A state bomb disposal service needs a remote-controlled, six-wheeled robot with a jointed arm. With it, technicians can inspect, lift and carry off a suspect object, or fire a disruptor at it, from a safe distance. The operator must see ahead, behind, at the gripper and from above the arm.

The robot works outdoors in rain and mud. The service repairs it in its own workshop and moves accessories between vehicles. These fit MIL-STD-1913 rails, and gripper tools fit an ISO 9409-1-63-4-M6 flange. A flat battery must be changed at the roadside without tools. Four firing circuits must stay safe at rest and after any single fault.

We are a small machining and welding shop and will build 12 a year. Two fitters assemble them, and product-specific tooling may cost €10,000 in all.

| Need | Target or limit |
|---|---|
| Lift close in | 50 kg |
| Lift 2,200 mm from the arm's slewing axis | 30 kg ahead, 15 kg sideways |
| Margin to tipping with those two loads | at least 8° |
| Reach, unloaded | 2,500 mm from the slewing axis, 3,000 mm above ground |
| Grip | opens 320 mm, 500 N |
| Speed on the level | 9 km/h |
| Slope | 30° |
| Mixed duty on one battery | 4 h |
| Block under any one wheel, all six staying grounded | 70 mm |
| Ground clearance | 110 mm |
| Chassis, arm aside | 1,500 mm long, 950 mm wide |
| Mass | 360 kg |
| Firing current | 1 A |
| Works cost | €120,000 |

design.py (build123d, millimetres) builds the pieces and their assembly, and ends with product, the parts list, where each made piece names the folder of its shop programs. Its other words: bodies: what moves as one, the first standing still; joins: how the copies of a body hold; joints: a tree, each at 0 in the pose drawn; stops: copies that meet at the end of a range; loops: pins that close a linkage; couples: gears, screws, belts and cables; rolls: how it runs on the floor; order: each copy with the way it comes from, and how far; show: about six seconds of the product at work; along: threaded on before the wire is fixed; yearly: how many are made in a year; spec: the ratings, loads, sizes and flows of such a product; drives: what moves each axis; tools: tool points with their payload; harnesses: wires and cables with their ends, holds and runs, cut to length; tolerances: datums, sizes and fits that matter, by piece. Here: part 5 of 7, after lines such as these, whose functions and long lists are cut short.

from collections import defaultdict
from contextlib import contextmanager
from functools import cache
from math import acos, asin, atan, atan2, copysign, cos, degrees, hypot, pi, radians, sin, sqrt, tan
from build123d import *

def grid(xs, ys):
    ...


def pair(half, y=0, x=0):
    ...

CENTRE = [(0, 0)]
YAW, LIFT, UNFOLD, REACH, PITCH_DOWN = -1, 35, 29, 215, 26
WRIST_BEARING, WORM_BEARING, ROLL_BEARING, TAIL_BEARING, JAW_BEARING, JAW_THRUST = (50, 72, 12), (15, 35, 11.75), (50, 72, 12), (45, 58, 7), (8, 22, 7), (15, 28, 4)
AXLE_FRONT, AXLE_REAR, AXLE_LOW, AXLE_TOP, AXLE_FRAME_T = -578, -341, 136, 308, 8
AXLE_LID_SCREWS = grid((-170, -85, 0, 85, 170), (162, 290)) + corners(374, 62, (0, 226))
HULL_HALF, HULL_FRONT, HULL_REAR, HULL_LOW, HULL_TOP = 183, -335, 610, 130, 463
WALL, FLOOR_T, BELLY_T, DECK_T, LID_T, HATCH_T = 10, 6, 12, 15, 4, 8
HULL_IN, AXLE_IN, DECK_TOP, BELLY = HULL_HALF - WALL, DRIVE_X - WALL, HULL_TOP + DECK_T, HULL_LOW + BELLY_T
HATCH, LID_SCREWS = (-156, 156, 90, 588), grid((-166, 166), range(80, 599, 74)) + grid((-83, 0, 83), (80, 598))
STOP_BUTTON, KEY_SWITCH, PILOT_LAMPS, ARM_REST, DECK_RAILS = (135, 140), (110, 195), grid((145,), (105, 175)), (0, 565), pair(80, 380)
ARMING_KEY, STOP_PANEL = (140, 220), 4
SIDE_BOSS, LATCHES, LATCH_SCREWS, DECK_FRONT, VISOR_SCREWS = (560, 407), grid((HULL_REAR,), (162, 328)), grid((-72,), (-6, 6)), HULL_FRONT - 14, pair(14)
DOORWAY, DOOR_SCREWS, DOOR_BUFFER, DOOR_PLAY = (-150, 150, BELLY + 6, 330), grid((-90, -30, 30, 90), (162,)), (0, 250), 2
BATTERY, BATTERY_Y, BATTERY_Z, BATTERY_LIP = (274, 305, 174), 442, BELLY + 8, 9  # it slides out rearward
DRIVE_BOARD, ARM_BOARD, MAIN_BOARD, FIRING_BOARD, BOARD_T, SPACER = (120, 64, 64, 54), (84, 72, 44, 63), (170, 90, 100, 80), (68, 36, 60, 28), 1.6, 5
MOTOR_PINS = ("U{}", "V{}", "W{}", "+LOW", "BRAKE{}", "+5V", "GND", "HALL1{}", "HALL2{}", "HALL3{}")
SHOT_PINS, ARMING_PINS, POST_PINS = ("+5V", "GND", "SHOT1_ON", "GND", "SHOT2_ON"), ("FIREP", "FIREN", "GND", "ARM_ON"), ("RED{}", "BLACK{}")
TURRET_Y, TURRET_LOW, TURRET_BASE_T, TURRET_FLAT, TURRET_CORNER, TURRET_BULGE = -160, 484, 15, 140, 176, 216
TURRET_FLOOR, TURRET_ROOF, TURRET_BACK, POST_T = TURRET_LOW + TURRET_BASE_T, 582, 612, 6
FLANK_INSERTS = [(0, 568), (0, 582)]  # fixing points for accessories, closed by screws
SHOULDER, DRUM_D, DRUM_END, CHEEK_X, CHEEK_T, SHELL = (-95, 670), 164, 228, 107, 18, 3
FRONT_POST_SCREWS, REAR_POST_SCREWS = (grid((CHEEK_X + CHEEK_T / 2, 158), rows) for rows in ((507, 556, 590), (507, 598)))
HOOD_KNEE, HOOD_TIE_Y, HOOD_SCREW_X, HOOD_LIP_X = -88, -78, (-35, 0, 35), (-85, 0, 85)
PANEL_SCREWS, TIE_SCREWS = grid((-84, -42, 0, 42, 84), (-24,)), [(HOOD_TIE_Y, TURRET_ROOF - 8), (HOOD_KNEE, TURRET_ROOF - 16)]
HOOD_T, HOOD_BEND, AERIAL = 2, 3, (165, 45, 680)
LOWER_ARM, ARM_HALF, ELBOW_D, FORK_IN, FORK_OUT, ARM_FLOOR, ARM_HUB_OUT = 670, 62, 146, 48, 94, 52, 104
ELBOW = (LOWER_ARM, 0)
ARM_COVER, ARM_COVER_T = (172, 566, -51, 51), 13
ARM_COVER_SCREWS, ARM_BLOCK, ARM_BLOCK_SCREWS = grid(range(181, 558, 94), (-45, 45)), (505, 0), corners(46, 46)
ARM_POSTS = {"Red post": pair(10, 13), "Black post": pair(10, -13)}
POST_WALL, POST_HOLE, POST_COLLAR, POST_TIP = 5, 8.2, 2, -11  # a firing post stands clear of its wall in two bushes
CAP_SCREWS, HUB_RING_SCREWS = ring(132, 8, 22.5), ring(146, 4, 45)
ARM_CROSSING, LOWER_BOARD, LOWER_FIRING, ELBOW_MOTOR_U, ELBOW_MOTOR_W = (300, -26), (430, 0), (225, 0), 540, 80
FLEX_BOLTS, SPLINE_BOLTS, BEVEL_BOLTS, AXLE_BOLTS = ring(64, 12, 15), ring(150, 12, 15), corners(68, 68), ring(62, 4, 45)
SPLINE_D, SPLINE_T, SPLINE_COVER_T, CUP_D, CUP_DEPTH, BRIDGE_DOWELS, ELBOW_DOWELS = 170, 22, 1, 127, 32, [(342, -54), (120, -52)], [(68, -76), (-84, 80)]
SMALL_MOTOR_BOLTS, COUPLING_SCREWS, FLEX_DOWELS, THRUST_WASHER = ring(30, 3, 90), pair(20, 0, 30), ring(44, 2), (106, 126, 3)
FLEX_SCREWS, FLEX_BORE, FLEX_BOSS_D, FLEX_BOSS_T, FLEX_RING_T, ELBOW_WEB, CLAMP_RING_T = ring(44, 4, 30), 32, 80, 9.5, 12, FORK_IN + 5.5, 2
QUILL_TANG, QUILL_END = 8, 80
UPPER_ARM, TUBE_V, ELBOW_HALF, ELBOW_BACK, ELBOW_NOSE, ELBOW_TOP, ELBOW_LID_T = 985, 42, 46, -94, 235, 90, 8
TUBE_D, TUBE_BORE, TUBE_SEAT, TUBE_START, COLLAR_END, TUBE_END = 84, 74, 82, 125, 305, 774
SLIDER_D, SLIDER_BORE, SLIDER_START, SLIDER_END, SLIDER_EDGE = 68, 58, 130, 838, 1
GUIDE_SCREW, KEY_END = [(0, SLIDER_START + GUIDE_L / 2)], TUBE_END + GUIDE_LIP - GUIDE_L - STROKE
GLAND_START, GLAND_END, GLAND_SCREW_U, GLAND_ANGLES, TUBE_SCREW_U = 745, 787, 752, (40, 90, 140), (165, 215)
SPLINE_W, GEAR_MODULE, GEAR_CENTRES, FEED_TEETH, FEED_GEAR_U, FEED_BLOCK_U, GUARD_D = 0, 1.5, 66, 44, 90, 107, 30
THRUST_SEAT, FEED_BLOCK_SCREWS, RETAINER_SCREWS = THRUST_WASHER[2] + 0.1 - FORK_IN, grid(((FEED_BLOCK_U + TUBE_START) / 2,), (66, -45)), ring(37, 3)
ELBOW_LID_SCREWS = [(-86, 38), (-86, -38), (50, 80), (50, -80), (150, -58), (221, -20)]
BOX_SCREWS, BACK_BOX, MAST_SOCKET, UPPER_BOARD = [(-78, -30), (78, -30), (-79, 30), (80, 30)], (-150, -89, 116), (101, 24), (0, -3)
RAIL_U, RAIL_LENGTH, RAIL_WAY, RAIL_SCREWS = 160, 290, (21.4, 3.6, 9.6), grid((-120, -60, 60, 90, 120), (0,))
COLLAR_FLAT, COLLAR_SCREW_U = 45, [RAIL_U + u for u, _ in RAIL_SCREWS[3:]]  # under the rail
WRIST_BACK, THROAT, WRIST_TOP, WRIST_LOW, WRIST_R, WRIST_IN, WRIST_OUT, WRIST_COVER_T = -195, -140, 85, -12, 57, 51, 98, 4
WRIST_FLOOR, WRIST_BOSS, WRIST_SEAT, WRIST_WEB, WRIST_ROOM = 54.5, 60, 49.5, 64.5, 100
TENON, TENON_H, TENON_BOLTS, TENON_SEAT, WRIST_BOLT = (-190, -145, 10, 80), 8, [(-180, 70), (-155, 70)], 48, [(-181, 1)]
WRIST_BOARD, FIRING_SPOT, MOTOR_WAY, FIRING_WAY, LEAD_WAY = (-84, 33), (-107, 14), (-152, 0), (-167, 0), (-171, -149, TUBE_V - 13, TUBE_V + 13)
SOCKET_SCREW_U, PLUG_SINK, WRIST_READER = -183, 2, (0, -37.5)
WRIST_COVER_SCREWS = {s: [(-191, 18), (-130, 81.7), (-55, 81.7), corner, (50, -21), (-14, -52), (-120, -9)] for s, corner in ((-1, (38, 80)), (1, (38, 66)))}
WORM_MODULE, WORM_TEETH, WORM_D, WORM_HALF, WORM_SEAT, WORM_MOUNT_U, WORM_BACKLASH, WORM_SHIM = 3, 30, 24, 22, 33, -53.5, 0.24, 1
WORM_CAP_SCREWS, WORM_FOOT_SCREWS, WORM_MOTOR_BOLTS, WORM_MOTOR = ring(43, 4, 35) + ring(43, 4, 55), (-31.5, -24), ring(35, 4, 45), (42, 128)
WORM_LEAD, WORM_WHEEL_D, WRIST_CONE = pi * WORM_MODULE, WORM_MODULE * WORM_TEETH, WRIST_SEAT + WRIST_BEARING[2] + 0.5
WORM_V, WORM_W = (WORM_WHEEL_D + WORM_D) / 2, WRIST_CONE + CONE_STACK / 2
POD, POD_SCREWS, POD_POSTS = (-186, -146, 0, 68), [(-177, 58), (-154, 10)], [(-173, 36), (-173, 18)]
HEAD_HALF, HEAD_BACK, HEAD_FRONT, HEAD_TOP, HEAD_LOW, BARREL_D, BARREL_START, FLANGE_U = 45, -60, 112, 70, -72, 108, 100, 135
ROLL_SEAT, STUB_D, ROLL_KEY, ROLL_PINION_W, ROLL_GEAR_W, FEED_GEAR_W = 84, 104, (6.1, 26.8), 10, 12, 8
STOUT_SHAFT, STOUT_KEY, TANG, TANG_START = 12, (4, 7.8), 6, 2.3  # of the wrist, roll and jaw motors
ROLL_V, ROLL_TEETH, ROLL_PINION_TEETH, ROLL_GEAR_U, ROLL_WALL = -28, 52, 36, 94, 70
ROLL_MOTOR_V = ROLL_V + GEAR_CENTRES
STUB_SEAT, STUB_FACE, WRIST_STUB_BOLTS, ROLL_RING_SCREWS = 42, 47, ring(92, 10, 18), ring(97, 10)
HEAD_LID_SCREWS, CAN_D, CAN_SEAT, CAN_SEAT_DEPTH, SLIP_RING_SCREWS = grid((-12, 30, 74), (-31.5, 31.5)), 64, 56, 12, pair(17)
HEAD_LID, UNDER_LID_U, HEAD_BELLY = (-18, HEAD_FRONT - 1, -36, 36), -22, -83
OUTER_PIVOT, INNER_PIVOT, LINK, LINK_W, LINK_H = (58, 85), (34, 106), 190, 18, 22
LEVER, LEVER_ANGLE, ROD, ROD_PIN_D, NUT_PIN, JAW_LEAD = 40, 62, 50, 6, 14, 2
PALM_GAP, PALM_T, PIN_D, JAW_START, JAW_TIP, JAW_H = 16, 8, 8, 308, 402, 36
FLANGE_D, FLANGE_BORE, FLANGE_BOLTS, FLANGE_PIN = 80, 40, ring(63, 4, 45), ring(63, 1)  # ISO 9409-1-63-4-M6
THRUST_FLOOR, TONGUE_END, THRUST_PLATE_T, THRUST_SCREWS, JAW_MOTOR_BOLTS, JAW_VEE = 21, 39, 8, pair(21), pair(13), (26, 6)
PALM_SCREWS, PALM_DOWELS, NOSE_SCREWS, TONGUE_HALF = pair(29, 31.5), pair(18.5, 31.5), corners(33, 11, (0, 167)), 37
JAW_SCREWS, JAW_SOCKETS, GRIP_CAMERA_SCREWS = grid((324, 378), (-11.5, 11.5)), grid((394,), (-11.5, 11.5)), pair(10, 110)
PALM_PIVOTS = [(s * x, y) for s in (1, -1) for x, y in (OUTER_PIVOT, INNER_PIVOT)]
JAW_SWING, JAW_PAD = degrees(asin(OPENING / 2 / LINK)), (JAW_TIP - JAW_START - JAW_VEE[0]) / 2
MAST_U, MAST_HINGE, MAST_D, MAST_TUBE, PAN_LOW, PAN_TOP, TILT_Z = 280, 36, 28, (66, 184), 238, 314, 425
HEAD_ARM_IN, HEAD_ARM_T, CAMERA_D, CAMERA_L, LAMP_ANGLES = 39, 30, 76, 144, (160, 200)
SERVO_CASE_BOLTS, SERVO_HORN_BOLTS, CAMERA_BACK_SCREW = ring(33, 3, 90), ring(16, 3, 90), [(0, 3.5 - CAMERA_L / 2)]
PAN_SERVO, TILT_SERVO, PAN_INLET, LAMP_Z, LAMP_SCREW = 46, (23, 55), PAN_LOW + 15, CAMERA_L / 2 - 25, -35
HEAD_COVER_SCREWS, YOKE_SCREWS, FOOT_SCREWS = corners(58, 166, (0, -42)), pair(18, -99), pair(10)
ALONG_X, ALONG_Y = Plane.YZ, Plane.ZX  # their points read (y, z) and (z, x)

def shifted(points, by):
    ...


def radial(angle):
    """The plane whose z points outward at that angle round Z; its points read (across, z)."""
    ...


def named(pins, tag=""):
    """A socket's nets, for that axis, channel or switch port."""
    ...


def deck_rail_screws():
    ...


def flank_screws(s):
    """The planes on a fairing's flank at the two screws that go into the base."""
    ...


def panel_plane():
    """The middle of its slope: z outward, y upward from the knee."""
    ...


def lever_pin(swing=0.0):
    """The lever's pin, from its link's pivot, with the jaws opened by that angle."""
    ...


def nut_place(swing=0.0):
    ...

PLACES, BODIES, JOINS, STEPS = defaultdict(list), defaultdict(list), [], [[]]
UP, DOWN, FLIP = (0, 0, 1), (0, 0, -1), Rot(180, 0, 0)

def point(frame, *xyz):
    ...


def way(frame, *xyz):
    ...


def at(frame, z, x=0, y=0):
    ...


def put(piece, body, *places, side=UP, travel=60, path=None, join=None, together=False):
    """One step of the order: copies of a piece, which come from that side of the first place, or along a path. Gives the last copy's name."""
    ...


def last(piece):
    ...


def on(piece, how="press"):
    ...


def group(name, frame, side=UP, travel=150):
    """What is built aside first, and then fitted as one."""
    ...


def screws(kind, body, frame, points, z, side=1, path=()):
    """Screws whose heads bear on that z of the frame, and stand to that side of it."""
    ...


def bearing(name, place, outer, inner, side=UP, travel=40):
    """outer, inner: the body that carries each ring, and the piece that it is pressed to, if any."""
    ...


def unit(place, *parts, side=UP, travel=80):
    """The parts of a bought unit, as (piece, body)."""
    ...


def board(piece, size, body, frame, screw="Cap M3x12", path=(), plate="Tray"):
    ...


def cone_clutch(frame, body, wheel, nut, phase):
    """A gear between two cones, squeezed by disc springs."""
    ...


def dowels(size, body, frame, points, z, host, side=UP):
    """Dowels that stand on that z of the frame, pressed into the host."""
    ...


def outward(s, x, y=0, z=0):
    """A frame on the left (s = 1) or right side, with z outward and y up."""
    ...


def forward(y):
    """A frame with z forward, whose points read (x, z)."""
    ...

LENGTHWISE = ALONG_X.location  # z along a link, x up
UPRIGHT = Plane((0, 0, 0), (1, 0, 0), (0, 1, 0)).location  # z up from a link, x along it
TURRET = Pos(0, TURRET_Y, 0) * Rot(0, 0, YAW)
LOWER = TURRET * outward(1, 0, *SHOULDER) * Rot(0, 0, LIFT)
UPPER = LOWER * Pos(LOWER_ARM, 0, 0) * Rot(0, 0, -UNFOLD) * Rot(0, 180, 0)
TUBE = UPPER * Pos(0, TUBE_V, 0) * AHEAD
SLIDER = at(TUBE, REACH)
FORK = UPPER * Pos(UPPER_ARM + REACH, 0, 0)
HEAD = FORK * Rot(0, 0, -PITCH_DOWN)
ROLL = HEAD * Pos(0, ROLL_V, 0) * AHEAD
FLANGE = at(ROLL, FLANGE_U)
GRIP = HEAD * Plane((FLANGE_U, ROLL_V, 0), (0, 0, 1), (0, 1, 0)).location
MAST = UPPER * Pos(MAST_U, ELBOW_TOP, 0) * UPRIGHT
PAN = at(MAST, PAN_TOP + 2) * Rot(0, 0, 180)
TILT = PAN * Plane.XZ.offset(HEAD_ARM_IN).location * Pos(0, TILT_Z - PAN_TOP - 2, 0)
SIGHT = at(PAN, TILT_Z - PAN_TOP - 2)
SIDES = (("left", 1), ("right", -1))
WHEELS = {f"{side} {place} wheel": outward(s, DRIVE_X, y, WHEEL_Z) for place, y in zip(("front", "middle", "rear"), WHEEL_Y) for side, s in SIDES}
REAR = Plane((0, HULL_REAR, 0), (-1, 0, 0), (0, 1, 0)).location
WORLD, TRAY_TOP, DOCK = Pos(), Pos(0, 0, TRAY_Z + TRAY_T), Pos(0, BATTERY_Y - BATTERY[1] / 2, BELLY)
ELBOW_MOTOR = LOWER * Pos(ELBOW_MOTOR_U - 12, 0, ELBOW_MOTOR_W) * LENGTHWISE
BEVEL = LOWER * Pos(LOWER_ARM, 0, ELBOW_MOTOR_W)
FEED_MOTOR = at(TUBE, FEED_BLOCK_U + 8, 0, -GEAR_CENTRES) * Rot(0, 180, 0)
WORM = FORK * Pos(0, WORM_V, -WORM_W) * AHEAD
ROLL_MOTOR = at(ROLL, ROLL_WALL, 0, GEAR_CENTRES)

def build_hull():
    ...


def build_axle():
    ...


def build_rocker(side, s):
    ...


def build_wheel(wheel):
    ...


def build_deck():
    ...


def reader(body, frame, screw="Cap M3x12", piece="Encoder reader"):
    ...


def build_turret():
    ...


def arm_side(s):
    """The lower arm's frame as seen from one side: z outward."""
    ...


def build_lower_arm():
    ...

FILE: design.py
def build_elbow():
    spline, flex = at(UPPER, SPLINE_W), at(arm_side(-1), SPLINE_W, LOWER_ARM)
    hub, block = at(flex, -CUP_DEPTH) * FLIP, at(TUBE, FEED_BLOCK_U)
    with group("upper arm", LOWER, (1, 0, 0), 250):
        put("Elbow housing", "upper arm", UPPER)
        put("Thrust washer", "upper arm", at(UPPER, THRUST_SEAT) * FLIP, join=on("Elbow housing", "glue"))
        bearing("Elbow bearing", at(UPPER, -44), ("upper arm", "Elbow housing"), ("lower arm",), travel=100)
        with group("flexspline", UPPER):
            put("Elbow hub", "lower arm", hub)
            bearing("Shaft bearing", at(hub, 9), ("lower arm", "Elbow hub"), ("elbow shaft",))
            put("Flexspline", "lower arm", flex)
            put("Flexspline ring", "lower arm", at(flex, FLEX_BOSS_T - CUP_DEPTH))
            screws("Cap M4x30", "lower arm", flex, FLEX_SCREWS, FLEX_BOSS_T + FLEX_RING_T - CUP_DEPTH)
        JOINS.append([last("Elbow hub"), *on("Elbow bearing inner")])
        with group("feed drive", UPPER):
            put("Feed block", "upper arm", block)
            bearing("Feed bearing", block, ("upper arm", "Feed block"), ("lead screw",), DOWN)
            put("Bearing retainer", "upper arm", at(block, -3), side=DOWN)
            screws("Button M4x12", "upper arm", block, RETAINER_SCREWS, -3, -1)
            unit(FEED_MOTOR, ("Feed motor", "upper arm"), ("Feed motor shaft", "feed pinion"), side=DOWN)
            screws("Cap M3x10", "upper arm", FEED_MOTOR, SMALL_MOTOR_BOLTS, 4.5)
            pinion = at(TUBE, FEED_GEAR_U, 0, -GEAR_CENTRES)
            put("Feed pinion", "feed pinion", pinion, side=DOWN)
            screws("Set M4x6", "feed pinion", at(pinion, 11.5) * UPRIGHT, CENTRE, 9)
        screws("Button M6x12", "upper arm", UPPER, FEED_BLOCK_SCREWS, 4 - ELBOW_HALF, -1)
        gear = at(TUBE, FEED_GEAR_U) * Rot(0, 0, 90 + 180 / FEED_TEETH)
        put("Feed gear", "lead screw", gear, path=[(0, 0, -FEED_GEAR_W - 0.5), [100 * v for v in way(gear.inverse() * UPPER, 0, 0, 1)]])
        put("Thin nut M10", "lead screw", at(TUBE, FEED_GEAR_U - 5), side=(-1, 0, 0))
        put("Lead screw", "lead screw", at(gear, -FEED_GEAR_U), travel=200, join=on("Feed bearing inner"))
        screws("Set M4x6", "lead screw", at(gear, 11.5) * UPRIGHT, CENTRE, 11)
        put("Circular spline", "upper arm", spline)
        with group("wave generator", UPPER):
            put("Wave generator", "elbow shaft", flex)
            put("Elbow shaft", "elbow shaft", flex, side=DOWN, join=on("Wave generator"))
        JOINS.append([last("Elbow shaft"), *on("Shaft bearing inner")])  # the ring is backed from the housing's open left side
        put("Spline cover", "upper arm", at(spline, SPLINE_T))
        screws("Cap M8x40", "upper arm", spline, SPLINE_BOLTS, SPLINE_T + SPLINE_COVER_T)
        put("Lead nut", "slider", at(SLIDER, SLIDER_START), travel=400)
        put("Push tube", "slider", SLIDER, travel=400)
        put("Screw guard", "upper arm", TUBE, travel=1000, join=on("Feed block", "glue"))
        put("Outer tube", "upper arm", TUBE, travel=1000)
        for s in (1, -1):
            screws("Set M8x8", "upper arm", UPPER, grid(TUBE_SCREW_U, (TUBE_V,)), s * (ELBOW_HALF - 0.5), s)
        board("Arm board", ARM_BOARD, "upper arm", UPPER * Plane((ELBOW_BACK, *UPPER_BOARD), (0, 1, 0), (-1, 0, 0)).location)
        dowels("6x14", "upper arm", UPPER, ELBOW_DOWELS, ELBOW_HALF - ELBOW_LID_T - 9, "Elbow housing")
        put("Elbow lid", "upper arm", UPPER)
        screws("Cap M4x12", "upper arm", UPPER, ELBOW_LID_SCREWS, ELBOW_HALF - ELBOW_LID_T + 3.5)
        screws("Button M6x12", "upper arm", UPPER, FEED_BLOCK_SCREWS, ELBOW_HALF - 4)
        bearing("Axle bearing", at(UPPER, ELBOW_HALF - 7), ("upper arm", "Elbow lid"), ("lower arm",))
        put("Elbow encoder ring", "upper arm", at(UPPER, ELBOW_HALF - 2), join=on("Elbow lid", "glue"))
    left, right = (at(arm_side(s), 0, LOWER_ARM) for s in (1, -1))
    put("Pull dowel", "lower arm", *[at(left, ELBOW_WEB - 20, *p) for p in FLEX_DOWELS], travel=80, join=on("Elbow hub"))
    put("Clamp ring", "lower arm", at(left, ELBOW_WEB))
    screws("Cap M8x45", "lower arm", left, FLEX_BOLTS, ELBOW_WEB + CLAMP_RING_T)
    put("Elbow quill", "elbow shaft", flex, side=DOWN)
    screws("Cap M5x50", "elbow shaft", left, CENTRE, QUILL_END)
    put("Elbow axle", "lower arm", at(right, ARM_FLOOR), join=on("Axle bearing inner", "glue"))  # a push fit, with medium-strength anaerobic retaining compound
    screws("Button M4x8", "lower arm", right, AXLE_BOLTS, ARM_FLOOR + 4)
    reader("lower arm", at(right, ARM_FLOOR, 0, -46), "Cap M3x10", "Elbow reader")  # its nose stands 1 off the track
    with group("elbow drive", LOWER, travel=80):
        put("Elbow motor mount", "lower arm", ELBOW_MOTOR)
        unit(ELBOW_MOTOR, ("Elbow motor", "lower arm"), ("Elbow motor shaft", "elbow clutch"), side=DOWN)
        screws("Cap M3x12", "lower arm", ELBOW_MOTOR, SMALL_MOTOR_BOLTS, 6)
        put("Slip coupling", "elbow clutch", at(ELBOW_MOTOR, 16))
        unit(BEVEL, ("Bevel gearbox", "lower arm"), ("Bevel output", "elbow shaft"), side=(1, 0, 0))
        put("Bevel input", "elbow clutch", at(ELBOW_MOTOR, LOWER_ARM - ELBOW_MOTOR_U + 12 - 22.2) * Rot(0, 180, 0), together=True)
        screws("Set M4x10", "elbow clutch", at(ELBOW_MOTOR, 16) * ALONG_Y.location, COUPLING_SCREWS, 13)
    screws("Cap M4x30", "lower arm", LOWER, grid((ELBOW_MOTOR_U - 6,), (-31, 31)), ARM_FLOOR + 26)
    screws("Button M5x12", "lower arm", BEVEL, BEVEL_BOLTS, -11)
    with group("sliding tube", TUBE, travel=750):
        put("Sliding tube", "slider", SLIDER)
        put("Rear guide", "slider", SLIDER, side=DOWN)
        for s in (1, -1):
            screws("Set M5x6", "slider", SLIDER * LENGTHWISE, GUIDE_SCREW, s * (TUBE_BORE / 2 - 0.7), s)
        put("Telescope key", "slider", SLIDER, side=(0, -1, 0))
    put("Front guide", "upper arm", at(TUBE, TUBE_END), travel=350)
    put("Tube gland", "upper arm", TUBE, travel=350)
    put("Wiper", "upper arm", at(TUBE, GLAND_END - 7), travel=350, join=on("Tube gland"))
    for angle in GLAND_ANGLES:
        screws("Button M4x8", "upper arm", TUBE * radial(angle).location, [(0, GLAND_SCREW_U)], 45.5)


def fit_cheek_screws(s):
    screws("Cap M6x16", "slider", FORK, TENON_BOLTS, s * TENON_SEAT, s)
    screws("Cap M6x16", "slider", FORK, WRIST_BOLT, s * WRIST_FLOOR, s)


def build_wrist():
    put("Wrist base", "slider", FORK, side=(1, 0, 0))
    for s in (1, -1):
        screws("Cap M6x8", "slider", FORK * UPRIGHT, [(SOCKET_SCREW_U, 0)], TUBE_V + s * (SLIDER_BORE / 2 + 8), s)
    put("Screw plug", "slider", at(SLIDER, UPPER_ARM + THROAT - PLUG_SINK))
    left = FORK * FLIP
    with group("left wrist cheek", left):
        put("Left wrist cheek", "slider", FORK)
        bearing("Wrist bearing", at(left, WRIST_SEAT), ("slider", "Left wrist cheek"), ("head",), DOWN)
        bearing("Worm bearing", at(WORM, -WORM_SEAT - WORM_BEARING[2]), ("slider", "Left wrist cheek"), ("worm",), travel=110)
        board("Firing board", FIRING_BOARD, "slider", at(FORK, -WRIST_BOSS, *FIRING_SPOT) * FLIP)
    fit_cheek_screws(-1)
    with group("head", FORK):
        put("Head", "head", HEAD)
        pinion = at(ROLL_MOTOR, ROLL_GEAR_U + ROLL_PINION_W - ROLL_WALL) * Rot(0, 180, 0)
        put("Roll pinion", "roll pinion", pinion, side=(0, 1, 0), travel=80)
        unit(ROLL_MOTOR, ("Roll motor", "head"), ("Roll motor shaft", "roll pinion"), side=DOWN, travel=180)
        screws("Cap M4x12", "head", ROLL_MOTOR, SMALL_MOTOR_BOLTS, 8)
        screws("Set M4x5", "roll pinion", at(pinion, ROLL_PINION_W + 3.5) * UPRIGHT, CENTRE, STOUT_SHAFT / 2 + 5)
        put("Pinion cover", "head", at(ROLL_MOTOR, HEAD_FRONT - ROLL_WALL))
        screws("Cap M4x6", "head", ROLL_MOTOR, [(0, 4)], HEAD_FRONT - ROLL_WALL + 2)
        bearing("Tail bearing", at(ROLL, 20), ("head", "Head"), ("gripper",), travel=130)
        with group("roll spindle", ROLL):
            put("Roll ring", "head", ROLL)
            bearing("Roll bearing", at(ROLL, ROLL_GEAR_U + 16), ("head", "Roll ring"), ("gripper",), DOWN)
            put("Roll seal", "head", at(ROLL, FLANGE_U - 8), join=on("Roll ring"))
            put("Roll spindle", "gripper", ROLL, travel=140, join=on("Roll bearing inner"))
            put("Roll key", "gripper", at(ROLL * LENGTHWISE, 22.5, 0, ROLL_GEAR_U + 8), join=on("Roll spindle"))
            put("Roll gear", "gripper", at(ROLL, ROLL_GEAR_U), side=DOWN, travel=120)
            put("Lock nut M50", "gripper", at(ROLL, ROLL_GEAR_U) * FLIP, travel=100)
        JOINS.append([last("Roll spindle"), *on("Tail bearing inner", "glue")])  # a push fit; medium-strength anaerobic retaining compound keeps the ring from creeping
        screws("Button M4x12", "head", ROLL, [(y, x) for x, y in ROLL_RING_SCREWS], FLANGE_U)
        unit(ROLL, ("Slip ring", "head"), ("Slip ring rotor", "gripper"), side=DOWN, travel=100)
        JOINS.append([last("Slip ring rotor"), *on("Roll spindle", "glue")])
        screws("Button M3x8", "head", ROLL, SLIP_RING_SCREWS, 5, -1)
        for v in (0, GEAR_CENTRES):
            can = at(ROLL, HEAD_BACK, 0, v) * FLIP
            put("Head can", "head", can)
            put("Can cap", "head", at(can, 28), join=on("Head can"))
        screws("Set M4x16", "head", HEAD, grid((HEAD_BACK + 6,), (ROLL_V, ROLL_MOTOR_V)), (CAN_SEAT - 0.1) / 2 + 16)
        for stub, s in (("Drive stub", -1), ("Cable stub", 1)):
            put(stub, "head", HEAD * (FLIP if s < 0 else Rot()))
            screws("Button M5x12", "head", HEAD, WRIST_STUB_BOLTS, s * STUB_FACE, s)
    JOINS.append([last("Drive stub"), *on("Wrist bearing inner")])
    cone_clutch(at(HEAD * FLIP, WRIST_CONE), "head", "Worm wheel", "Star nut", -90 - PITCH_DOWN + 90 / WORM_TEETH)
    put("Worm", "worm", WORM, travel=115, join=on("Worm bearing inner"))
    STEPS[-1][-1].update(lead=WORM_LEAD, at=point(WORM, 0, 0, 0))  # it is screwed in through the wheel's teeth
    bearing("Worm bearing", at(WORM, WORM_SEAT), ("slider", "Left wrist cheek"), ("worm", "Worm"))
    put("Worm shim", "slider", at(WORM, WORM_SEAT + WORM_BEARING[2]))  # the pack is chosen to leave the worm 0.02 to 0.07 of end play
    put("Worm cap", "slider", at(WORM, WRIST_R))
    screws("Cap M3x12", "slider", WORM, WORM_CAP_SCREWS, WRIST_R + 4)
    with group("wrist motor", left, travel=60):
        motor = at(WORM, WORM_MOUNT_U - 4)
        put("Worm motor mount", "slider", motor)
        unit(motor, ("Worm motor", "slider"), ("Worm motor shaft", "worm"), side=DOWN)
        screws("Cap M4x10", "slider", motor, WORM_MOTOR_BOLTS, 4)
    screws("Cap M4x16", "slider", FORK, [(WORM_MOUNT_U, WORM_V + v) for v in WORM_FOOT_SCREWS], -WRIST_BOSS - 11, -1)
    with group("right wrist cheek", FORK):
        put("Right wrist cheek", "slider", FORK)
        bearing("Wrist bearing", at(FORK, WRIST_SEAT), ("slider", "Right wrist cheek"), ("head", "Cable stub"), DOWN)
        board("Arm board", ARM_BOARD, "slider", at(FORK, WRIST_BOSS, *WRIST_BOARD))
        reader("slider", at(FORK, WRIST_WEB, *WRIST_READER))
    fit_cheek_screws(1)
    put("Wrist encoder ring", "head", at(HEAD, WRIST_WEB + 1), join=on("Cable stub", "glue"))


def hand(s):
    """The gripper's frame for its right (s = 1) or left half."""
    return GRIP * (Rot(0, 180, 0) if s < 0 else Rot())


def build_gripper():
    with group("jaw drive", FLANGE):
        put("Gripper collar", "gripper", FLANGE)
        unit(at(FLANGE, 12), ("Jaw motor", "gripper"), ("Jaw motor shaft", "jaw screw"), side=DOWN)
        screws("Cap M3x10", "gripper", FLANGE, JAW_MOTOR_BOLTS, 17)
        dowels("6x14", "gripper", FLANGE, FLANGE_PIN, 6, "Gripper collar", DOWN)
        put("Thrust bearing", "gripper", at(FLANGE, THRUST_FLOOR))
        put("Jaw screw", "jaw screw", FLANGE)
        put("Thrust bearing", "gripper", at(FLANGE, TONGUE_END - JAW_THRUST[2]), travel=140)
        put("Thrust plate", "gripper", at(FLANGE, TONGUE_END), travel=140)
        screws("Button M6x20", "gripper", FLANGE, THRUST_SCREWS, TONGUE_END + THRUST_PLATE_T)
    screws("Cap M6x14", "gripper", FLANGE, FLANGE_BOLTS, 17.5)
    put("Jaw nut", "jaw nut", at(GRIP, 0, 0, nut_place()), side=(0, 1, 0), travel=100)
    with group("nose", FLANGE):
        put("Nose block", "gripper", FLANGE)
        bearing("Jaw bearing", at(FLANGE, 156), ("gripper", "Nose block"), ("jaw screw", "Jaw screw"), DOWN)
    for side, s in (("right", 1), ("left", -1)):
        frame, (dx, dy) = hand(s), lever_pin()
        lever = OUTER_PIVOT[0] + dx, OUTER_PIVOT[1] + dy
        put("Outer link", f"{side} outer link", at(frame, 0, *OUTER_PIVOT))
        put("Inner link", f"{side} inner link", at(frame, 0, *INNER_PIVOT))
        rod = at(frame, 0, NUT_PIN, nut_place()) * Rot(0, 0, -degrees(acos((lever[0] - NUT_PIN) / ROD)))
        pins = [put("Rod pin", f"{side} rod", at(rod, -15, x)) for x in (0, ROD)]
        for z, side_in in ((LINK_H / 2 + 0.2, UP), (-LINK_H / 2 - 4.2, DOWN)):
            JOINS.extend([put("Jaw rod", f"{side} rod", at(rod, z), side=side_in) if k == 0 else last("Jaw rod"), pin, "press"] for k, pin in enumerate(pins))
        jaw, tips = f"{side} jaw", shifted([OUTER_PIVOT, INNER_PIVOT], (0, LINK))
        with group(jaw, frame, (0, 1, 0)):
            put("Jaw carrier", jaw, frame)
            put("Jaw", jaw, at(frame * LENGTHWISE, 4), side=DOWN)
            screws("Button M5x16", jaw, frame * LENGTHWISE, JAW_SCREWS, 20)
            put("Jaw pad", jaw, *[at(frame * LENGTHWISE, 0, start) for start in (JAW_START, JAW_TIP - JAW_PAD)], side=DOWN, join=on("Jaw", "glue"))
        for link, tip in zip(("outer", "inner"), tips):
            put("Jaw pin", f"{side} {link} link", at(frame, 0, *tip))
            for face in (1, -1):
                screws("Button M5x8", f"{side} {link} link", frame, [tip], face * LINK_H / 2, face)
    put("Palm pin", "gripper", *[at(GRIP, 0, *p) for p in PALM_PIVOTS])
    for s in (-1, 1):
        dowels("6x14", "gripper", hand(s), PALM_DOWELS, PALM_GAP - 7, "Gripper collar")
        put("Palm", "gripper", hand(s))
        screws("Button M6x20", "gripper", hand(s), PALM_SCREWS, PALM_GAP + PALM_T)
        screws("Button M5x16", "gripper", hand(s), NOSE_SCREWS + PALM_PIVOTS, PALM_GAP + PALM_T)
    put("Gripper camera", "gripper", at(GRIP, PALM_GAP + PALM_T))
    screws("Button M4x12", "gripper", GRIP, GRIP_CAMERA_SCREWS, PALM_GAP + PALM_T + 4)


def build_mast():
    rail = UPPER * Pos(RAIL_U, ELBOW_TOP, 0) * UPRIGHT
    put("Rail packing", "upper arm", at(rail, TUBE_V + COLLAR_FLAT - ELBOW_TOP))
    put("Rail", "upper arm", rail)
    screws("Cap M4x10", "upper arm", rail, RAIL_SCREWS[:3], 4)
    screws("Cap M4x14", "upper arm", rail, RAIL_SCREWS[3:], 4)
    put("Mast foot", "upper arm", MAST, side=(1, 0, 0))
    screws("Set M5x8", "upper arm", MAST, FOOT_SCREWS, 17.5)
    put("Mast heel", "upper arm", MAST)
    screws("Cap M8x30", "upper arm", at(MAST, MAST_HINGE) * UPRIGHT, CENTRE, 16)
    put("Mast tube", "upper arm", MAST, join=on("Mast heel", "glue"))
    put("Mast sleeve", "upper arm", MAST)
    put("Clamp lever", "upper arm", at(MAST * radial(180).location, MAST_D / 2, 0, MAST_TUBE[1] + 22))
    with group("camera head", MAST):
        put("Head arm", "camera head", TILT)
        servo = at(TILT, 6) * Rot(0, 180, 0)
        unit(servo, ("Tilt servo", "camera head"), ("Tilt servo horn", "camera"), side=DOWN)
        screws("Cap M3x8", "camera head", servo, SERVO_CASE_BOLTS, 2.5)
        put("Camera shell", "camera", SIGHT, side=(0, 1, 0))
        screws("Cap M3x10", "camera", servo, SERVO_HORN_BOLTS, HEAD_ARM_IN + 6 - 33.5)
        put("Cable bush", "camera", at(SIGHT * UPRIGHT, 2 - HEAD_ARM_IN), travel=90, join=on("Camera shell"))
        put("Camera plug", "camera", at(SIGHT * UPRIGHT, CAMERA_D / 2), join=on("Camera shell"))
        put("Camera window", "camera", at(SIGHT, CAMERA_L / 2 - 3), join=on("Camera shell", "glue"))
        for angle in LAMP_ANGLES:
            lamp = at(SIGHT * radial(angle).location, CAMERA_D / 2, 0, LAMP_Z)
            put("Mast lamp", "camera", lamp)
            screws("Button M4x8", "camera", lamp, [(0, LAMP_SCREW)], 4)
        with group("zoom camera", SIGHT, DOWN):
            back = at(SIGHT, -CAMERA_L / 2)
            put("Camera back", "camera", back)
            put("Zoom block", "camera", at(back, 6))
            screws("Cap M3x12", "camera", back, pair(15), -1, -1)
        for s in (1, -1):
            screws("Set M3x5", "camera", SIGHT * LENGTHWISE, CAMERA_BACK_SCREW, s * (65.9 / 2 + 5), s)
        with group("pan unit", PAN, (0, 1, 0)):
            put("Pan housing", "upper arm", MAST)
            put("Cable bush", "upper arm", at(MAST * radial(180).location, 20, 0, PAN_INLET), join=on("Pan housing"))
            put("Head servo", "upper arm", at(MAST, PAN_TOP - 6), side=DOWN)
            put("Head servo horn", "camera head", at(PAN, -8), together=True)
            screws("Cap M3x8", "upper arm", MAST, SERVO_CASE_BOLTS, PAN_TOP - 3.5)
            put("Head yoke", "camera head", PAN)
            screws("Cap M3x10", "camera head", PAN, SERVO_HORN_BOLTS, 4)
        screws("Cap M5x16", "camera head", TILT, YOKE_SCREWS, 6)
        put("Head arm cover", "camera head", at(TILT, HEAD_ARM_T))
        screws("Button M3x8", "camera head", TILT, HEAD_COVER_SCREWS, HEAD_ARM_T + 2)
    screws("Button M3x8", "upper arm", MAST * LENGTHWISE, [(0, PAN_LOW + 5)], 24)


def fit_post(post, body, place):
    inside = at(place, -POST_WALL) * FLIP
    put("Post bush", body, place, travel=10)
    put(post, body, place, travel=20)
    put("Post bush", body, inside, travel=25)
    put("Thin nut M4", body, at(inside, POST_COLLAR), travel=25)


def close_covers():
    put("Axle seal", "axle", forward(AXLE_FRONT))
    put("Axle lid", "axle", forward(AXLE_FRONT))
    screws("Button M5x12", "axle", forward(AXLE_FRONT), AXLE_LID_SCREWS, LID_T)
    put("Battery", "hull", Pos(0, BATTERY_Y, BATTERY_Z), side=(0, 1, 0), travel=360)
    door = forward(HULL_REAR)
    with group("battery door", REAR, travel=70):
        put("Battery door", "hull", door)
        put("Door seal", "hull", door)
        put("Door hook", "hull", door)
        screws("Button M5x20", "hull", door, DOOR_SCREWS, -WALL, -1)
        put("Door buffer", "hull", at(door, 0, *DOOR_BUFFER))  # it presses the battery into its dock
        screws("Button M6x16", "hull", door, [DOOR_BUFFER], -WALL, -1)
    STEPS[-1][-1] = {"put": ["@battery door"], "path": [[0, DOOR_PLAY - 0.3, 0], [0, 0, 6], [0, 70, 0]]}
    for _, s in SIDES:
        for spot in LATCHES:
            latch = outward(s, HULL_HALF, *spot) * Rot(0, 0, 90 - 90 * s)
            put("Door latch", "hull", latch, travel=25)
            screws("Button M4x10", "hull", latch, LATCH_SCREWS, 2)
    lid = Pos(0, 0, DECK_TOP + HATCH_T)
    put("Hatch seal", "hull", Pos(0, 0, DECK_TOP))
    with group("hatch", WORLD, travel=70):
        put("Hatch lid", "hull", at(lid, -HATCH_T))
        put("Stop button", "hull", at(lid, 0, *STOP_BUTTON))
        put("Stop contacts", "hull", at(lid, 0, *STOP_BUTTON), side=DOWN)
        for switch, spot in (("Key switch", KEY_SWITCH), ("Arming switch", ARMING_KEY)):
            put(switch, "hull", at(lid, 0, *spot))
            put("Fine nut M12", "hull", at(lid, -HATCH_T, *spot) * FLIP, travel=30)
        put("Pilot lamp", "hull", *[at(lid, 0, *p) for p in PILOT_LAMPS])
        put("Arm rest", "hull", at(lid, 0, *ARM_REST))
        put("Thin nut M8", "hull", at(lid, -HATCH_T, *ARM_REST) * FLIP)
        put("Rail", "hull", *[at(lid, 0, *p) * Rot(0, 0, 90) for p in DECK_RAILS])
        screws("Cap M4x10", "hull", lid, deck_rail_screws(), 4)
    screws("Button M5x16", "hull", lid, LID_SCREWS, 0, path=[(0, 0, 75), (0, 620, 0)])
    for side, s in SIDES:
        with group(f"{side} fairing", TURRET, (s, 0, 0), 130):
            fairing, foot = put(f"{side.title()} fairing", "turret", TURRET), at(TURRET, AERIAL[2], s * AERIAL[0], AERIAL[1])
            for end, spots in ((-1, FRONT_POST_SCREWS), (1, REAR_POST_SCREWS)):
                put("Insert M5", "turret", *[at(TURRET, z, s * x, end * TURRET_FLAT) * Rot(-90 * end, 0, 0) for x, z in spots if x > CHEEK_X + CHEEK_T], join=(fairing, "press"))  # set in hot
            for flank, spot in zip(flank_screws(s), FLANK_INSERTS[::s]):
                put("Insert M5", "turret", at(TURRET * flank.location, 0, *spot), join=(fairing, "press"))
                screws("Button M5x8", "turret", TURRET * flank.location, [spot], 0)
            put("Aerial", "turret", foot)
            put("Thin nut M12", "turret", at(foot, -8) * FLIP, travel=200)
        for flank in flank_screws(s):
            screws("Button M4x12", "turret", TURRET * flank.location, [(0, TURRET_LOW)], 0)
    put("Turret panel", "turret", TURRET, side=(0, -1, 0), travel=120)
    screws("Button M4x8", "turret", TURRET * panel_plane().location, PANEL_SCREWS, HOOD_T / 2)
    for turn, post, spots in ((0, "Front post", FRONT_POST_SCREWS), (180, "Rear post", REAR_POST_SCREWS)):
        face = TURRET * Rot(0, 0, turn) * forward(-TURRET_FLAT)
        screws("Button M4x8", "turret", face, grid(HOOD_LIP_X, (TURRET_LOW + TURRET_BASE_T / 2,)), 1.5 - SHELL)
        put(post, "turret", face, at(face, POST_T) * Rot(0, 180, 0), travel=20)
        screws("Button M5x16", "turret", face, [(s * x, z) for s in (1, -1) for x, z in spots], POST_T)
    for side, s in SIDES:
        frame = at(arm_side(s), FORK_OUT)
        put("Arm cover" if s > 0 else "Plain arm cover", "lower arm", frame, path=[(0, 0, 10.5), (0, 150 * s, 0)])
        if s > 0:
            block = at(frame, ARM_COVER_T, *ARM_BLOCK)
            with group("arm posts", block, travel=12):
                put("Accessory block", "lower arm", block)
                for post, spots in ARM_POSTS.items():
                    for spot in spots:
                        fit_post(post, "lower arm", at(block, 12, *spot))
            screws("Button M3x16", "lower arm", block, ARM_BLOCK_SCREWS, 12)
        screws("Button M4x20", "lower arm", frame, ARM_COVER_SCREWS, ARM_COVER_T)
        put("Elbow cap", "lower arm", at(frame, 0, LOWER_ARM))
        screws("Button M4x20", "lower arm", frame, shifted(CAP_SCREWS, ELBOW), 12)
        face = -s * (WRIST_OUT + WRIST_COVER_T)
        if s > 0:
            with group("left wrist cover", FORK, DOWN, 60):
                put("Left wrist cover", "slider", at(FORK, -WRIST_OUT))
                put("Wrist seal", "slider", at(FORK, -WRIST_OUT - 7), join=on("Left wrist cover"))
        else:
            put("Right wrist cover", "slider", at(FORK, WRIST_OUT))
        screws("Button M3x8", "slider", FORK, WRIST_COVER_SCREWS[-s], face, -s)
        with group(f"{side} pod", FORK, (0, 0, -s), 60):
            put(f"{side.title()} socket pod", "slider", at(FORK, face))
            for post, spot in zip(ARM_POSTS, POD_POSTS):
                fit_post(post, "slider", at(FORK, face - 22 * s, *spot) * (FLIP if s > 0 else Rot()))
        screws("Cap M4x20", "slider", FORK, POD_SCREWS, face - 16 * s, -s)
        put("Arm socket", "slider", at(FORK * LENGTHWISE, POD[1], 42, face - 11 * s))
    with group("back box", UPPER, (-1, 0, 0), 70):
        socket = at(UPPER * LENGTHWISE, ELBOW_BACK, *MAST_SOCKET)
        put("Back box", "upper arm", UPPER)
        put("Mast socket", "upper arm", socket)
        put("Fine nut M12", "upper arm", at(socket, -SHELL) * FLIP, path=[(0, 0, 12), (0, 20, 0), (-50, 0, 0), (0, 0, -60)])
    screws("Cap M4x30", "upper arm", UPPER * LENGTHWISE, BOX_SCREWS, ELBOW_BACK - 25, -1)
    for seat in (at(HEAD * UPRIGHT, HEAD_TOP), at(HEAD * UPRIGHT, HEAD_BELLY, UNDER_LID_U) * FLIP):
        put("Head lid", "head", seat)
        screws("Button M3x8", "head", seat, HEAD_LID_SCREWS, WRIST_COVER_T)


build_hull()
build_axle()
for rocker in SIDES:
    build_rocker(*rocker)
for name in WHEELS:
    build_wheel(name)
build_deck()
build_turret()
build_lower_arm()
build_elbow()
build_wrist()
build_gripper()
build_mast()
close_covers()


# ---------------------------------------------------------------- wiring
# +BAT   48 V 28 A   battery, fused at 30 A, through its dock to the power board; the key switch wakes it, the rear socket charges it
# +48V   48 V 28 A   behind the contactor; five buses, fused at 10 A: rockers, axle, slewing drive, turret
# +ARM   48 V 7.3 A  from the turret's board to the lower arm's, fused at 8 A
# +NEXT  48 V 4.5 A  from each arm board to the next and to the slip ring, fused at 5 A
# +LOW   48 V 1 A    fused at 1.5 A on each wheel, drive and arm board: brakes and axle lamps
# +AUX   48 V 1 A    fused at 2 A ahead of the contactor: controller, computer, radio, inclinometer and contactor coil
# +PANEL 48 V 0.6 A  fused at 2 A ahead of the contactor: driving cameras and hull lamps
# +SOCKET 48 V 0.7 A behind the contactor; a quick 1 A fuse each for the two hull sockets, the axle's, the mast's and the wrist's pair
# FIREP, FIREN  24 V from a capacitor behind an isolated converter, apart from GND and hull; a shot takes 1.1 A through 18 ohm for 20 ms
# +5V    0.5 A       made on each board, for Hall sensors, encoders, Ethernet switch and firing relays
# One axis of a board serves each motor's phases, brake, Hall sensors and absolute encoder:
#   Wheel board-1, -2 and -3: right rocker, left rocker, axle; Drive board-1: turret and axle lock; -2: both shoulder motors
#   Arm board-1: elbow; -2: telescope; -3: wrist and gripper roll
#   jaws, pan and tilt have their drivers inside and hang on the CAN bus, as do the accessory sockets
# Phase currents at rated torque: wheel 28 A, turret and shoulder 6, elbow 7.3, telescope and wrist 3.6, roll 2.4. Where the drives together
# would ask more than a bus gives, the computer lowers their speeds, not their torques: 10 km/h on the level takes 9 A, 1.5 km/h up 30 degrees 24 A.
# The stop button lies in series with the contactor's coil: it takes +48V off all drives, and their spring brakes close. The radio stays on.
# Video goes point to point on twisted pairs: the power board's switch serves computer, radio, driving cameras and arm; that of each arm board, the next board and its own socket.
# At rest each pair of firing posts is shorted, and cut off in both poles. A shot needs the arming key, which feeds the converter and connects its capacitor,
# then the arming relay and that pair's own, each closed by another CAN node through another plug and sleeve.
# Against overturning, the computer works out the load's moment from encoders, motor currents and inclinometer. It stops any move that leaves
# under 5 degrees to tipping, creeps with the arm out, and slews no further than 20 degrees until the axle lock signals that it has seated.
HARNESSES = []
SIGNAL, FINE = "AWG26 silicone", "AWG28 silicone"
SECTIONS = {"AWG16": 1.5, "AWG18": 0.75, "AWG20": 0.5, "AWG26": 0.14, "AWG28": 0.08}
MOTOR_CABLE, BUS_CABLE, TRUNK_CABLE, SPIRAL_CORD, LIGHT_CABLE, SENSOR_CABLE = 7, 6.8, 6, 5.6, 4.2, 3.6
SPRING_TERMINAL, MINI_FIT_HCS, MICRO_FIT_18, XT60_CUP = {"amps": 41, "mm2": 6}, {"amps": 13, "mm2": 1.5}, {"amps": 8.5, "mm2": 0.82}, 5.3  # high-current contacts
COLOURS = {"+": "red", "RED": "red", "GND": "black", "BLACK": "black", "U": "brown", "V": "grey", "W": "blue", "CANH": "yellow", "CANL": "green", "NETP": "orange", "FIREP": "brown", "FIREN": "blue", "HALL": "violet"}

# Free lengths, in the order of each harness's runs
CUT = {
    "Right rocker bus": [120, 95, 165], "Left rocker bus": [125, 95, 135], "Slewing bus": [220], "Battery": [140, 62, 140, 52, 73], "Charging": [180, 115, 285],
    "Key switch": [255, 230], "Contactor": [135, 90], "Contactor coil": [115, 95], "Computer": [95], "Stop button": [290, 105, 95, 220, 225, 255],
    "Axle lock": [105, 90, 135, 135], "Right front panel": [170, 120, 90, 55, 130], "Left front panel": [170, 120, 90, 55],
    "Rear panel": [210, 125, 125, 125, 125, 125, 125, 35, 105, 95, 145, 60], "Turret motor": [115], "Turret encoder": [285], "Left middle wheel": [470],
    "Left middle wheel signals": [505], "Left rear wheel": [360], "Left rear wheel signals": [380], "Left front wheel": [280], "Left front wheel signals": [260],
    "Right middle wheel": [470], "Right middle wheel signals": [505], "Right rear wheel": [365], "Right rear wheel signals": [350], "Right front wheel": [270],
    "Right front wheel signals": [275], "Axle bus": [330], "Axle socket": [225, 105], "Axle lamps": [160, 100, 130, 100, 130], "Turret bus": [360, 145], "Radio": [380, 175],
    "Left aerial": [195], "Right aerial": [195], "Shoulder encoder": [130, 190],
    "Shoulder bus": [220, 360, 125, 145, 75], "Elbow motor": [325], "Elbow encoder": [110, 125], "Elbow bus": [110, 200, 155], "Telescope motor": [110, 140, 47, 90, 120],
    "Telescope bus": [230, 67, 2680, 100], "Firing line 1": [90, 250], "Firing line 2": [110, 270], "Wrist motor": [195], "Wrist encoder": [70],
    "Roll motor": [140], "Roll encoder": [145], "Slip ring": [200], "Gripper": [140], "Gripper camera": [170], "Wrist sockets": [285, 80],
    "Firing line 3": [105], "Firing line 4": [260], "Mast feed": [230], "Mast lead": [85, 135, 115, 335], "Camera head": [85], "Zoom camera": [108], "Mast lamp 1": [160],
    "Mast lamp 2": [160], "Arming key": [190, 115, 120, 110, 225], "Inclinometer": [155], "Left shoulder motor": [125], "Right shoulder motor": [125],
    "Lower shots": [390], "Lower arming": [385], "Wrist shots": [320], "Wrist arming": [275],
}


def fit_after(host, step, steps):
    for k, done in enumerate(steps):
        if host in done.get("put", ()):
            return steps.insert(k + 1, step)
        fit_after(host, step, done.get("steps", []))


def tie(host, frame, x, y, z, heading=0, bundle=7):
    """Bonds a mount to the host, after any welding, facing along the frame's z; gives the tie that holds a bundle on it."""
    place = at(frame, z, x, y) * Rot(0, 0, heading)
    welded, path = {"Hull": ("Hull side-2", None), "Axle": ("Axle rib-2", [(0, 0, 60), (0, -200, 0)])}.get(host.split()[0], (host, None))
    mount = put("Tie mount", next(body for body in BODIES if host in BODIES[body]), place, travel=45, path=path, join=(host, "glue"))
    fit_after(welded, STEPS[0].pop(), STEPS[0])
    return {"tie": mount, "at": point(place, 0, 0, 4.3 + bundle / 2), "along": way(place, 1, 0, 0)}


def plug(copy, ref, **more):
    return {"board": copy, "ref": ref, "keyed": "printed sleeve", **more}


def lead(copy, frame, spot, out, by="lead", **more):
    return {"on": copy, "by": by, "at": point(frame, *spot), "out": way(frame, *out), **more}


def via(frame, *spots):
    return [point(frame, *spot) for spot in spots]


def link(here, there):
    """The nets of a cable between two boards."""
    return [a if a == b else f"{a}>{b}" for a, b in zip(here, there)]


def wires(nets, power=SIGNAL, amps=0.3, signal=SIGNAL, to="b", pins=None, heavy=("+", "GND"), start="a", first=1):
    """From one end to another; the nets that begin as in heavy take the thicker wire, and data goes in twisted pairs."""
    rows = []
    for k, pin in enumerate(pins or range(1, len(nets) + 1), first):
        net = nets[pin - 1]
        colour = "twisted-pair " * net.startswith(("NET", "CAN", "FIRE")) + next((colour for head, colour in COLOURS.items() if net.startswith(head)), "white")
        rows.append([net, f"{start}.{pin}", f"{to}.{k}", *((f"{power} {colour}", amps) if net.startswith(heavy) else (f"{signal} {colour}", 0.2))])
    return rows


def motor_wires(axis, phases="AWG18 silicone", amps=6, signal=SIGNAL):
    return wires(named(MOTOR_PINS, axis), phases, amps, signal, heavy=("U", "V", "W"))


def fused_bus(pins, ref, amps=9):
    return wires(link(named(pins, "_" + ref), named(pins)), "AWG16 silicone", amps)


def heavy_plug(copy, ref):
    return plug(copy, ref, **MINI_FIT_HCS)


def as_cable(rows, d, form):
    """The wires as the cores of one jacketed cable."""
    cores = [[net, a[2:], b[2:], f"{wire.split()[-1]} {SECTIONS[wire.split()[0]]} mm2", amps] for net, a, b, wire, amps in rows]
    return {"cables": [{"kind": f"{len(cores)}x0.14 twisted-pair {form}", "d": d, "from": "a", "to": "b", "cores": cores}]}


def harness(name, after, rows, *runs, cover="braid", jacket=None, form="robot cable"):
    """Ends are lettered, and holds numbered, as the runs come to them. jacket: the diameter of a cable."""
    ends, holds, laid, lengths = {}, {}, [], iter(CUT.get(name, ()))
    for run in runs:
        stations = []
        for stop in run:
            if isinstance(stop, list):
                stations.append(stop)
                continue
            known, fresh = (holds, f"t{len(holds) + 1}") if "along" in stop else (ends, chr(ord("a") + len(ends)))
            key = next((key for key in known if known[key] is stop), fresh)
            known[key] = stop
            stations += [key] if stop is run[-1] else [key, next(lengths, 0)]
        laid.append({"via": stations, "cover": cover} if cover and not jacket else stations)
    HARNESSES.append({"name": name, "after": after, "ends": ends, "holds": holds, "runs": laid, **(as_cable(rows, jacket, form) if jacket else {"wires": rows})})


def reader_lead(piece, k):
    return lead(f"{piece}-{k}", PLACES[piece][k - 1], (-15, 0, 3.5), (-1, 0, 0))


def firing_line(k, after, housing, *stops, out=DOWN):
    """A sleeved pair from one channel of a firing board to the k-th pair of posts."""
    channel, tails = 2 - k % 2, {str(pin): point(PLACES[post][k - 1], 0, 0, POST_TIP) for pin, post in enumerate(ARM_POSTS, 1)}
    posts = lead(f"Red post-{k}", PLACES["Red post"][k - 1], (0, 0, POST_TIP), out, "solder", pins=tails, after=housing)
    rows = wires(named(POST_PINS, channel), amps=1.2, heavy=("RED", "BLACK"))
    harness(f"Firing line {k}", after, rows, [plug(f"Firing board-{(k + 1) // 2}", f"J{channel + 1}"), *stops, posts], cover="yellow sleeve")


def on_tray(x, y, heading=90, bundle=7):
    return tie("Tray-1", TRAY_TOP, x, y, 0, heading, bundle)


def on_wall(s, y, z, bundle=4):
    return tie(f"Hull side-{1 if s > 0 else 2}", outward(-s, -HULL_IN, y, z), 0, 0, 0, 0, bundle)
